**Kick-off: DIN rail for the 600 mm field**

Panel builders who fit out our distribution boards need a DIN mounting rail for one field, supplied with its fixing screws. Breakers, relays and terminals clip onto it. We expect 20,000 a year in this length, and other field widths will follow. The aim is €2.50 ex works, packed.

**Fits and neighbours**
- Device feet: IEC 60715, TH 35-15. A row is 24 modules of 18 mm. Feet can lift 0.5 mm off the rail, and the row must not slide off either end.
- Supports: two flat faces, level with each other, with M5 threads 7 mm deep at 475 mm centres. The field leaves 540 mm clear, centred on them.
- Range accessories: M5 flat nuts, 14 mm wide and 3 mm thick, must be usable from the front anywhere along the row. Two twist-in holders, 430 mm apart, each need an 8.5 mm hole with two wings 2.2 mm wide, 17 mm over all along the rail.
- Cover: its window leaves 0.5 mm above and below the device noses, 45 mm in front of the rail. A full row should not touch it.

**Loads**
- 24 devices of 125 g, centre of mass 35 mm in front of the rail.
- A 50 N push when a device is clipped on; the rail may give 1 mm at most.
- 20 N down on a toggle, 70 mm in front of the rail.
- No permanent set from any of these.

**Service**
- One fitter mounts and removes the rail from the front, with its devices on and without taking a screw out.
- With both screws slack, a straight pull must not bring it off.

**Environment and mass**
- Dry indoor boards, 230/400 V. The rail may form part of the earth path, so it must take an M5 earth lead on either side of the middle.
- 200 g at most with screws, because a board holds many rails and is lifted by hand.

The designer's answer:

## What the row does to the rail

The standard fixes the front: 35 mm over the lips, 15 mm deep. The supports fix the span at 475 mm. What remains open is everything behind the lips and beyond the row.

The devices weigh 24 × 0.125 × 9.81 ≈ 29.4 N, taken as 30 N. That is little in bending, but the weight hangs 35 mm in front of the lips, so it twists the rail. The cover allows only 0.5 mm of droop at the noses. Twist stiffness therefore sets the section, and strength hardly matters.

## A section that resists twist

An open section's twist constant is roughly the sum of length × thickness³ / 3. One thick wall is worth several thin ones.

| Section | Twist constant × shear modulus | Rail mass | Verdict |
|---|---|---|---|
| Plain steel hat, 1.5 mm | 62 × 1.5³/3 × 80,000 ≈ 5.6 × 10⁶ N·mm² | 356 g | Far over the mass limit |
| Plain aluminium hat, 1.5 mm | 70 × 26,000 ≈ 1.8 × 10⁶ | about 125 g | Light, but much too soft |
| Aluminium hat, even 2.3 mm trough | 218 × 26,000 ≈ 5.7 × 10⁶ | about 175 g | Softer for the same metal, and holds no sliding nut |
| Aluminium hat with a thick-cheeked channel behind | 296 × 26,000 ≈ 7.7 × 10⁶ | about 175 g | Chosen |

The channel's cheeks are 3.5 mm thick and supply 186 of the 296 mm⁴. Web and ledges are 2 mm, the hat's walls 1.2 mm and the lips 1.5 mm. The lips overhang the walls by 4 mm a side for the feet.

The channel also holds the accessories. It is 15 mm wide and 4.5 mm high inside, so a 14 × 3 mm nut slides with 0.5 mm a side. Its 11 mm mouth leaves the nut 1.5 mm under each ledge. Nuts go in from an end before the rail is hung, because the fixing heads block the channel afterwards.

## Getting it off without dropping the row

Plain round holes would force the fitter to take the screws out while holding a loaded rail. Two keyholes facing the same way avoid that, but both heads then line up with their eyes together, and the loaded rail can fall off.

I use an open slot at the left end and a keyhole at the right.

- Both are 5.5 mm wide for M5. The 9.5 mm head overlaps the keyhole's neck by 2 mm a side.
- The keyhole's eye is 10 mm, 0.25 mm clear of the head all round, and lies 6 mm inboard of the neck.
- To remove the rail, slacken both screws one turn and shift it 6 mm right. The right head now stands in the eye, while the left head still holds its end.
- Swing the right end out over its head, then draw the rail another 6 mm right, from under the left head.

No single position frees both heads. The 12 mm of travel fits the field, which leaves 26 mm beyond each end of the rail.

## Sharing out 488 mm

Taken from the middle of the rail:

- The row ends at 216 mm.
- End stops stand at 220.5 mm, leaving 437.5 mm clear between their feet.
- Screws are at 237.5 mm, so a driver reaches them past a full row.
- The rail ends at 244 mm. That leaves 3.75 mm of web beyond the keyhole's neck.

The stops are beads pressed up in the lips, 1 mm high. A foot lifted by 0.5 mm still meets the upper half of the bead. Bought end brackets would also hold the row, but they add pieces and cost.

The holders' winged holes sit at 215 mm. Round 5.5 mm holes at 153.5 mm on both sides take the earth lead's bolt. There is also a 2.5 mm hole 13 mm from the left end.

## Pieces and how they are made

| Piece | Count | Material | Process |
|---|---|---|---|
| Rail | 1 | Aluminium 6063-T6, bare | Extruded, sawn, then pierced and beaded in one press stroke |
| Pan head screw, ISO 7045 M5 × 8 | 2 | Steel, zinc plated | Bought |

**Extrusion.** A section with both thick and thin walls cannot be folded from one sheet. One die also serves the other field widths. The shape keeps to its rules:

- The channel is open, so the die needs no bridged core.
- Neighbouring walls stay within 2 to 1; the worst is cheek to web, 3.5 to 2.
- A 1.5 mm cove inside and a 1.8 mm shoulder outside carry the metal round from ledge to wall.

**Press.** The price aim rules out drilling and milling seven openings and adding separate stops. One stroke does all of it, and this shapes the openings:

- Every piercing punch must pass the 11 mm mouth. The widest, the keyhole's eye, leaves 0.5 mm a side.
- The narrowest punch, for the 2.2 mm wings, is wider than the 2 mm web is thick.
- The beads rise less than the lip's thickness.

I estimate about 90 kN for the stroke, to be proved in a tool try-out.

**Finish.** The rail is deburred, washed and left bare. An anodised skin would insulate the earth contacts, and in dry indoor boards neither the bare alloy nor the zinc-plated screws need more protection.

**Screws.** With 2 mm of web under the head, 6 mm enters the 7 mm thread. The head is 3.7 mm high and sits inside the channel, beyond the row.

## Order of assembly

At the factory: saw, press, deburr, wash, gauge the lips, try a screw in slot and keyhole, and pack with two screws.

In the board:
1. Start both screws, leaving about 3 mm under the heads.
2. Slide any accessory nuts into the channel, then bolt the earth lead to a round hole while the back of the rail can be reached.
3. Push the slot under the left head and swing the keyhole over the right one.
4. Shift the rail left until the shanks stop it, and tighten to 2.5 N·m.
5. Test the earth bond.
6. Clip on the devices, wire them and fit the cover.

## Check against the brief

- **Device feet, TH 35-15: met.** 35 mm wide and 15 mm deep as drawn. The stops reach 16 mm, outside the row.
- **Row of 432 mm: met,** with 437.5 mm clear. **Holding it at the ends: to be tested.** The beads are round, and their shoulders thin the lip to about 1 mm.
- **Supports and field: met.** Screws at 475 mm, rail 488 mm long in 540 mm.
- **Accessories: met, except at the earth bolt.** Nuts and holders fit as given, but no nut can sit at a fitted earth bolt or slide past it. The nuts' places must therefore be settled first, with nuts fed in from both ends, and the lead put on the round hole that they leave free.
- **Cover window: missed.** Taking the section's twist centre about 3 mm behind the web, the 432 mm row turns the middle by 30 × 53 × (475/4 − 432/8) / (7.7 × 10⁶) = 0.0134 rad. At the noses, 63 mm out, that is 0.84 mm, plus 0.05 mm of bending: about 0.9 mm against 0.5 mm. The cover will lift the middle of a full row by some 0.4 mm. Cheeks of 4 mm would still give about 0.7 mm and would sit on the 2-to-1 limit. Going further means thickening web and ledges too: the twist constant has to reach 296 × 0.84 / 0.45 ≈ 553 mm⁴. Cheeks of 4.6 mm with web and ledges of 2.3 mm would only just do it, and their extra 21 mm² of metal adds 21 × 488 × 0.0027 ≈ 28 g, which makes 208 g with screws and breaks the mass limit. So the window has to grow instead, to more than 0.9 mm below the noses for the row alone and more than 2.7 mm with a toggle thrown, and the buyer must agree to that before release. The model doesn't have this larger window yet.
- **50 N push, 1 mm at most: met.** 50 × 475³ / (48 × 70,000 × 2,726) = 0.6 mm, or about 0.8 mm if the push lands on one lip.
- **No permanent set: met by calculation.** The push bends the rail to about 20 MPa. With the toggle at the end of a full row, the torque of about 2,440 N·mm puts 2,440 × 3.5 / 269 ≈ 32 MPa of shear in the cheeks beside the keyhole's eye. The alloy yields at about 170 MPa. Under the keyhole's head, 2,500 N of clamp on roughly 30 mm² gives about 83 MPa.
- **Toggle feel: a weak spot.** 20 N at mid-row turns the rail by about a further 1.6° while the toggle is thrown. At the noses that adds 0.027 × 63 ≈ 1.7 mm, which makes about 2.7 mm with the row's own droop and the bending. A window just over 0.9 mm would still be touched, so it must leave more than 2.7 mm below the noses; a section stiff enough to avoid that would break the mass limit. This stays open until the buyer has answered.
- **Service: met.** The screws stay in and a straight pull does not free the rail. Only friction keeps a tightened rail from sliding back to the right, so the torque matters.
- **Earth path: to be tested** with the board. Plain pan heads are no assured bond, so the lead goes on a round hole with its own toothed washer.
- **Mass, 200 g: met as drawn,** at 180 g with both screws.
- **€2.50: not costed.** One die for all lengths, one press stroke, no coating and standard screws serve it, but the price at 20,000 a year, with tools and packing, must be worked out before release.
- **Piercing: a weak spot.** Only 2.5 mm of web stands between the slot and the small hole beside it. The tool try-out must show that it stays flat.

design.py (build123d, millimetres) builds the pieces and their assembly, and ends with product, the parts list, where each made piece names the folder of its shop programs. Its other words: bodies: what moves as one, the first standing still; order: each copy with the way it comes from, and how far; stands: false if it is held, hung or bolted down; mounted: what a wall, door or bench holds; beside: lies by the product; part_of: the larger machine; carries: the load of its use; yearly: how many are made in a year; spec: the ratings, loads, sizes and flows of such a product; tools: tool points with their payload.

FILE: design.py
"""Aluminium top-hat rail for 24 modules, with a C channel behind the hat and two fixing screws."""
from math import atan2, cos, degrees, sin

from build123d import *


# Hat for device feet: IEC 60715 TH 35-15
LENGTH = 488
WIDTH = 35
DEPTH = 15
TROUGH_W = 27  # outside of the hat's walls
LIP = 1.5  # as the standard's deep rail
WALL = 1.2
LIP_R = 1.5  # between the lip's front and the wall

# C channel behind the hat
CHANNEL_W = 22
CHANNEL_H = 8.5
WEB = 2
CHEEK = 3.5
LEDGE = 2
MOUTH_W = 11
EDGE_R = 0.5
COVE_R = 1.5  # between the hat's wall and the channel's ledge
SHOULDER_R = 1.8  # behind the cove
CHEEK_R = 1  # between web and cheek

# Openings in the web, placed from the middle of the rail
SCREW_HOLE_D = 5.5  # ISO 273 medium, for M5
FIXING_X = 237.5  # centre of the round end of the open slot (left) and of the keyhole's neck (right)
LEAD_IN = 1  # at the mouth of the open slot
KEY_EYE_D = 10
KEY_SHIFT = 6
KEY_EYE_X = FIXING_X - KEY_SHIFT
PIP_HOLE_D = 2.5
PIP_HOLE_X = -231
ROUND_HOLE_X = 153.5
WINGED_X = 215
WINGED_EYE_D = 8.5
WING_SPAN = 17
WING_W = 2.2
WING_R = 0.4
BLEND_R = 2  # where an eye runs into its neck or wings

# End stops for the row of devices: beads pressed up in the lips from behind
STOP_X = 220.5
STOP_H = 1  # above the lip's front
STOP_R = 2
STOP_L = 3.2  # in from the lip's edge
STOP_PLACES = [Rot(Z=turn) * Pos(x, WIDTH / 2, DEPTH + STOP_H - STOP_R) for turn in (0, 180) for x in (-STOP_X, STOP_X)]

# The row of devices: its weight, and how far that and the toggles stand out from the lips
ROW_WEIGHT = 30  # N: 24 modules of 125 g
WEIGHT_OUT = 35
TOGGLE_OUT = 70

# Pan head screw: ISO 7045 M5 x 8
SCREW_D = 5
SCREW_L = 8
TIP_CHAMFER = 0.6
HEAD_D = 9.5
HEAD_H = 3.7
RIM_H = 1.6
CROWN_D = 5.7
CROWN_R = 3
RECESS_D, RECESS_W, RECESS_DEPTH = 4.9, 1, 2.6  # cross recess

# One half of the section, from the back of the web round to its front: (y, z, corner radius)
HALF_SECTION = [
    (CHANNEL_W / 2, 0, EDGE_R),
    (CHANNEL_W / 2, CHANNEL_H - LEDGE, EDGE_R),
    (TROUGH_W / 2, CHANNEL_H - LEDGE, SHOULDER_R),
    (TROUGH_W / 2, DEPTH - LIP, EDGE_R),
    (WIDTH / 2, DEPTH - LIP, EDGE_R),
    (WIDTH / 2, DEPTH, EDGE_R),
    (TROUGH_W / 2 - WALL, DEPTH, LIP_R),
    (TROUGH_W / 2 - WALL, CHANNEL_H, COVE_R),
    (MOUTH_W / 2, CHANNEL_H, EDGE_R),
    (MOUTH_W / 2, CHANNEL_H - LEDGE, EDGE_R),
    (CHANNEL_W / 2 - CHEEK, CHANNEL_H - LEDGE, EDGE_R),
    (CHANNEL_W / 2 - CHEEK, WEB, CHEEK_R),
]


def section(half):
    """The symmetric outline across x, from the corners of its +y half."""
    corners = half + [(-y, z, radius) for y, z, radius in reversed(half)]
    with BuildSketch(Plane.YZ) as outline:
        Polygon(*[(y, z) for y, z, _ in corners], align=None)
        for y, z, radius in corners:
            fillet(outline.vertices().sort_by_distance((y, z, 0))[0], radius)
    return outline.sketch


def stop_bead():
    """Half round above z = 0, from its flat end on y = 0 to a dome toward -y."""
    with BuildPart() as bead:
        with BuildSketch():
            SlotOverall(2 * STOP_L, 2 * STOP_R, rotation=90)
            Rectangle(STOP_R, STOP_L, align=Align.MAX, mode=Mode.INTERSECT)
        revolve(axis=Axis.Y, revolution_arc=180)
    return bead.part


def make_rail():
    """Along x, with the back of the web on z = 0 and the lips on top."""
    profile, bead = section(HALF_SECTION), stop_bead()
    with BuildPart() as rail:
        extrude(profile, amount=LENGTH / 2, both=True)

        with BuildSketch():  # open slot, round holes and pip hole
            SlotCenterPoint((-LENGTH / 2, 0), (-FIXING_X, 0), SCREW_HOLE_D)
            with Locations((-LENGTH / 2, 0)):
                RegularPolygon(SCREW_HOLE_D / 2 + LEAD_IN, 4)
            with GridLocations(2 * ROUND_HOLE_X, 0, 2, 1):
                Circle(SCREW_HOLE_D / 2)
            with Locations((PIP_HOLE_X, 0)):
                Circle(PIP_HOLE_D / 2)
        extrude(amount=WEB, mode=Mode.SUBTRACT)

        with BuildSketch(Pos(KEY_EYE_X, 0)) as keyhole:
            Circle(KEY_EYE_D / 2)
            SlotCenterPoint((KEY_SHIFT / 2, 0), (KEY_SHIFT, 0), SCREW_HOLE_D)
            fillet(keyhole.vertices().filter_by_position(Axis.X, 0, KEY_EYE_D / 2), BLEND_R)
        extrude(amount=WEB, mode=Mode.SUBTRACT)

        with BuildSketch(Pos(-WINGED_X, 0), Pos(WINGED_X, 0)) as winged:
            Circle(WINGED_EYE_D / 2)
            RectangleRounded(WING_SPAN, WING_W, WING_R)
            fillet(winged.vertices().filter_by_position(Axis.X, -WINGED_EYE_D / 2, WINGED_EYE_D / 2), BLEND_R)
        extrude(amount=WEB, mode=Mode.SUBTRACT)

        with Locations(*STOP_PLACES):
            add(bead)
            with Locations((0, 0, -LIP)):  # the hollow behind each stop
                add(bead, mode=Mode.SUBTRACT)
    return rail.part


def make_screw():
    """The head bears on z = 0 and the shank points to -z."""
    with BuildPart() as screw:
        with BuildSketch(Plane.XZ):
            with BuildLine():
                side = Polyline((CROWN_D / 2, HEAD_H), (0, HEAD_H), (0, -SCREW_L),
                                (SCREW_D / 2 - TIP_CHAMFER, -SCREW_L), (SCREW_D / 2, TIP_CHAMFER - SCREW_L),
                                (SCREW_D / 2, 0), (HEAD_D / 2, 0), (HEAD_D / 2, RIM_H))
                RadiusArc(side @ 1, side @ 0, -CROWN_R)
            make_face()
        revolve(axis=Axis.Z)
        for plane in (Plane.XZ, Plane.YZ):
            with BuildSketch(plane):
                Polygon((-RECESS_D / 2, HEAD_H), (-RECESS_W, HEAD_H - RECESS_DEPTH),
                        (RECESS_W, HEAD_H - RECESS_DEPTH), (RECESS_D / 2, HEAD_H), align=None)
            extrude(amount=RECESS_W / 2, both=True, mode=Mode.SUBTRACT)
    return screw.part


LEAN = atan2((WIDTH - CHANNEL_W) / 2, DEPTH - LIP)
RAIL_Z = (CHANNEL_W / 2 - EDGE_R) * cos(LEAN) + EDGE_R * (1 - sin(LEAN))
RAIL_PLACE = Pos(0, 0, RAIL_Z) * Rot(X=90 - degrees(LEAN))
FRONT = Plane(RAIL_PLACE).offset(DEPTH)
DOWN = list(-FRONT.y_dir)  # in the board, where the front stands upright

SCREW_DIP = atan2((HEAD_D - SCREW_D) / 2, SCREW_L - TIP_CHAMFER)
STANDING_PLACE = Pos(-9, -27, HEAD_H) * Rot(X=180)
LYING_PLACE = Pos(6, -27.5, HEAD_D / 2 * cos(SCREW_DIP)) * Rot(Z=5) * Rot(X=degrees(SCREW_DIP) - 90)

if __name__ == "__main__":
    rail, screw = make_rail(), make_screw()
    assembly = Compound(children=[
        RAIL_PLACE * rail,  # Rail-1
        STANDING_PLACE * screw,  # Screw-1
        LYING_PLACE * screw,  # Screw-2
    ])

product = {
    "name": "DIN rail 35 x 15 for an enclosure field, with fixing screws",
    "yearly": 20000,
    "part_of": "distribution board",
    "pieces": {
        "Rail": {"folder": "rail", "material": "aluminium 6063-T6", "finish": "aluminium"},
        "Screw": {"bought": f"ISO7045 M{SCREW_D}x{SCREW_L}", "finish": "zinc steel"},
    },
    "bodies": {"rail": ["Rail-1"]},
    # The screws are only packed with the rail; the fitter drives them into the board's supports at 2.5 Nm
    "order": [{"put": ["Rail-1"]}, {"put": ["Screw-1", "Screw-2"], "from": [0, -1, 0], "travel": 20}],
    "stands": False,
    "mounted": ["Rail-1"],  # held only at slot and keyhole, and free between them
    "beside": ["Screw-1", "Screw-2"],
    "carries": [{"on": ["Rail-1"], "newtons": ROW_WEIGHT, "way": DOWN}],
    "spec": {
        "size": [LENGTH, None, None],
        "grams": 180,  # with both screws
        "mates": [["Rail-1", "DIN rail", list(FRONT.origin), list(FRONT.z_dir)]],
        # The keyhole lets go first, then the open slot; the rail goes on in the reverse order
        "swap": {"pull": list(FRONT.z_dir), "grip": "Rail-1", "live": False, "tools": True,
                 "release": f"screws: slacken both one turn, shift the rail {KEY_SHIFT} mm right, swing its right end out "
                            f"over the screw's head, and draw it {KEY_SHIFT} mm further right from under the left head"},
        "loads": [
            {"on": "Rail-1", "newtons": 50, "way": list(-FRONT.z_dir), "at": list(FRONT.origin)},  # a device clipped on
            {"on": "Rail-1", "newtons": ROW_WEIGHT, "way": DOWN, "at": list(FRONT.offset(WEIGHT_OUT).origin)},
            {"on": "Rail-1", "newtons": 20, "way": DOWN, "at": list(FRONT.offset(TOGGLE_OUT).origin)},  # a toggle thrown
        ],
        "volts": 400, "hz": 50, "watts_lost": 0,  # the board's supply; the rail has no rating or working current
    },
}
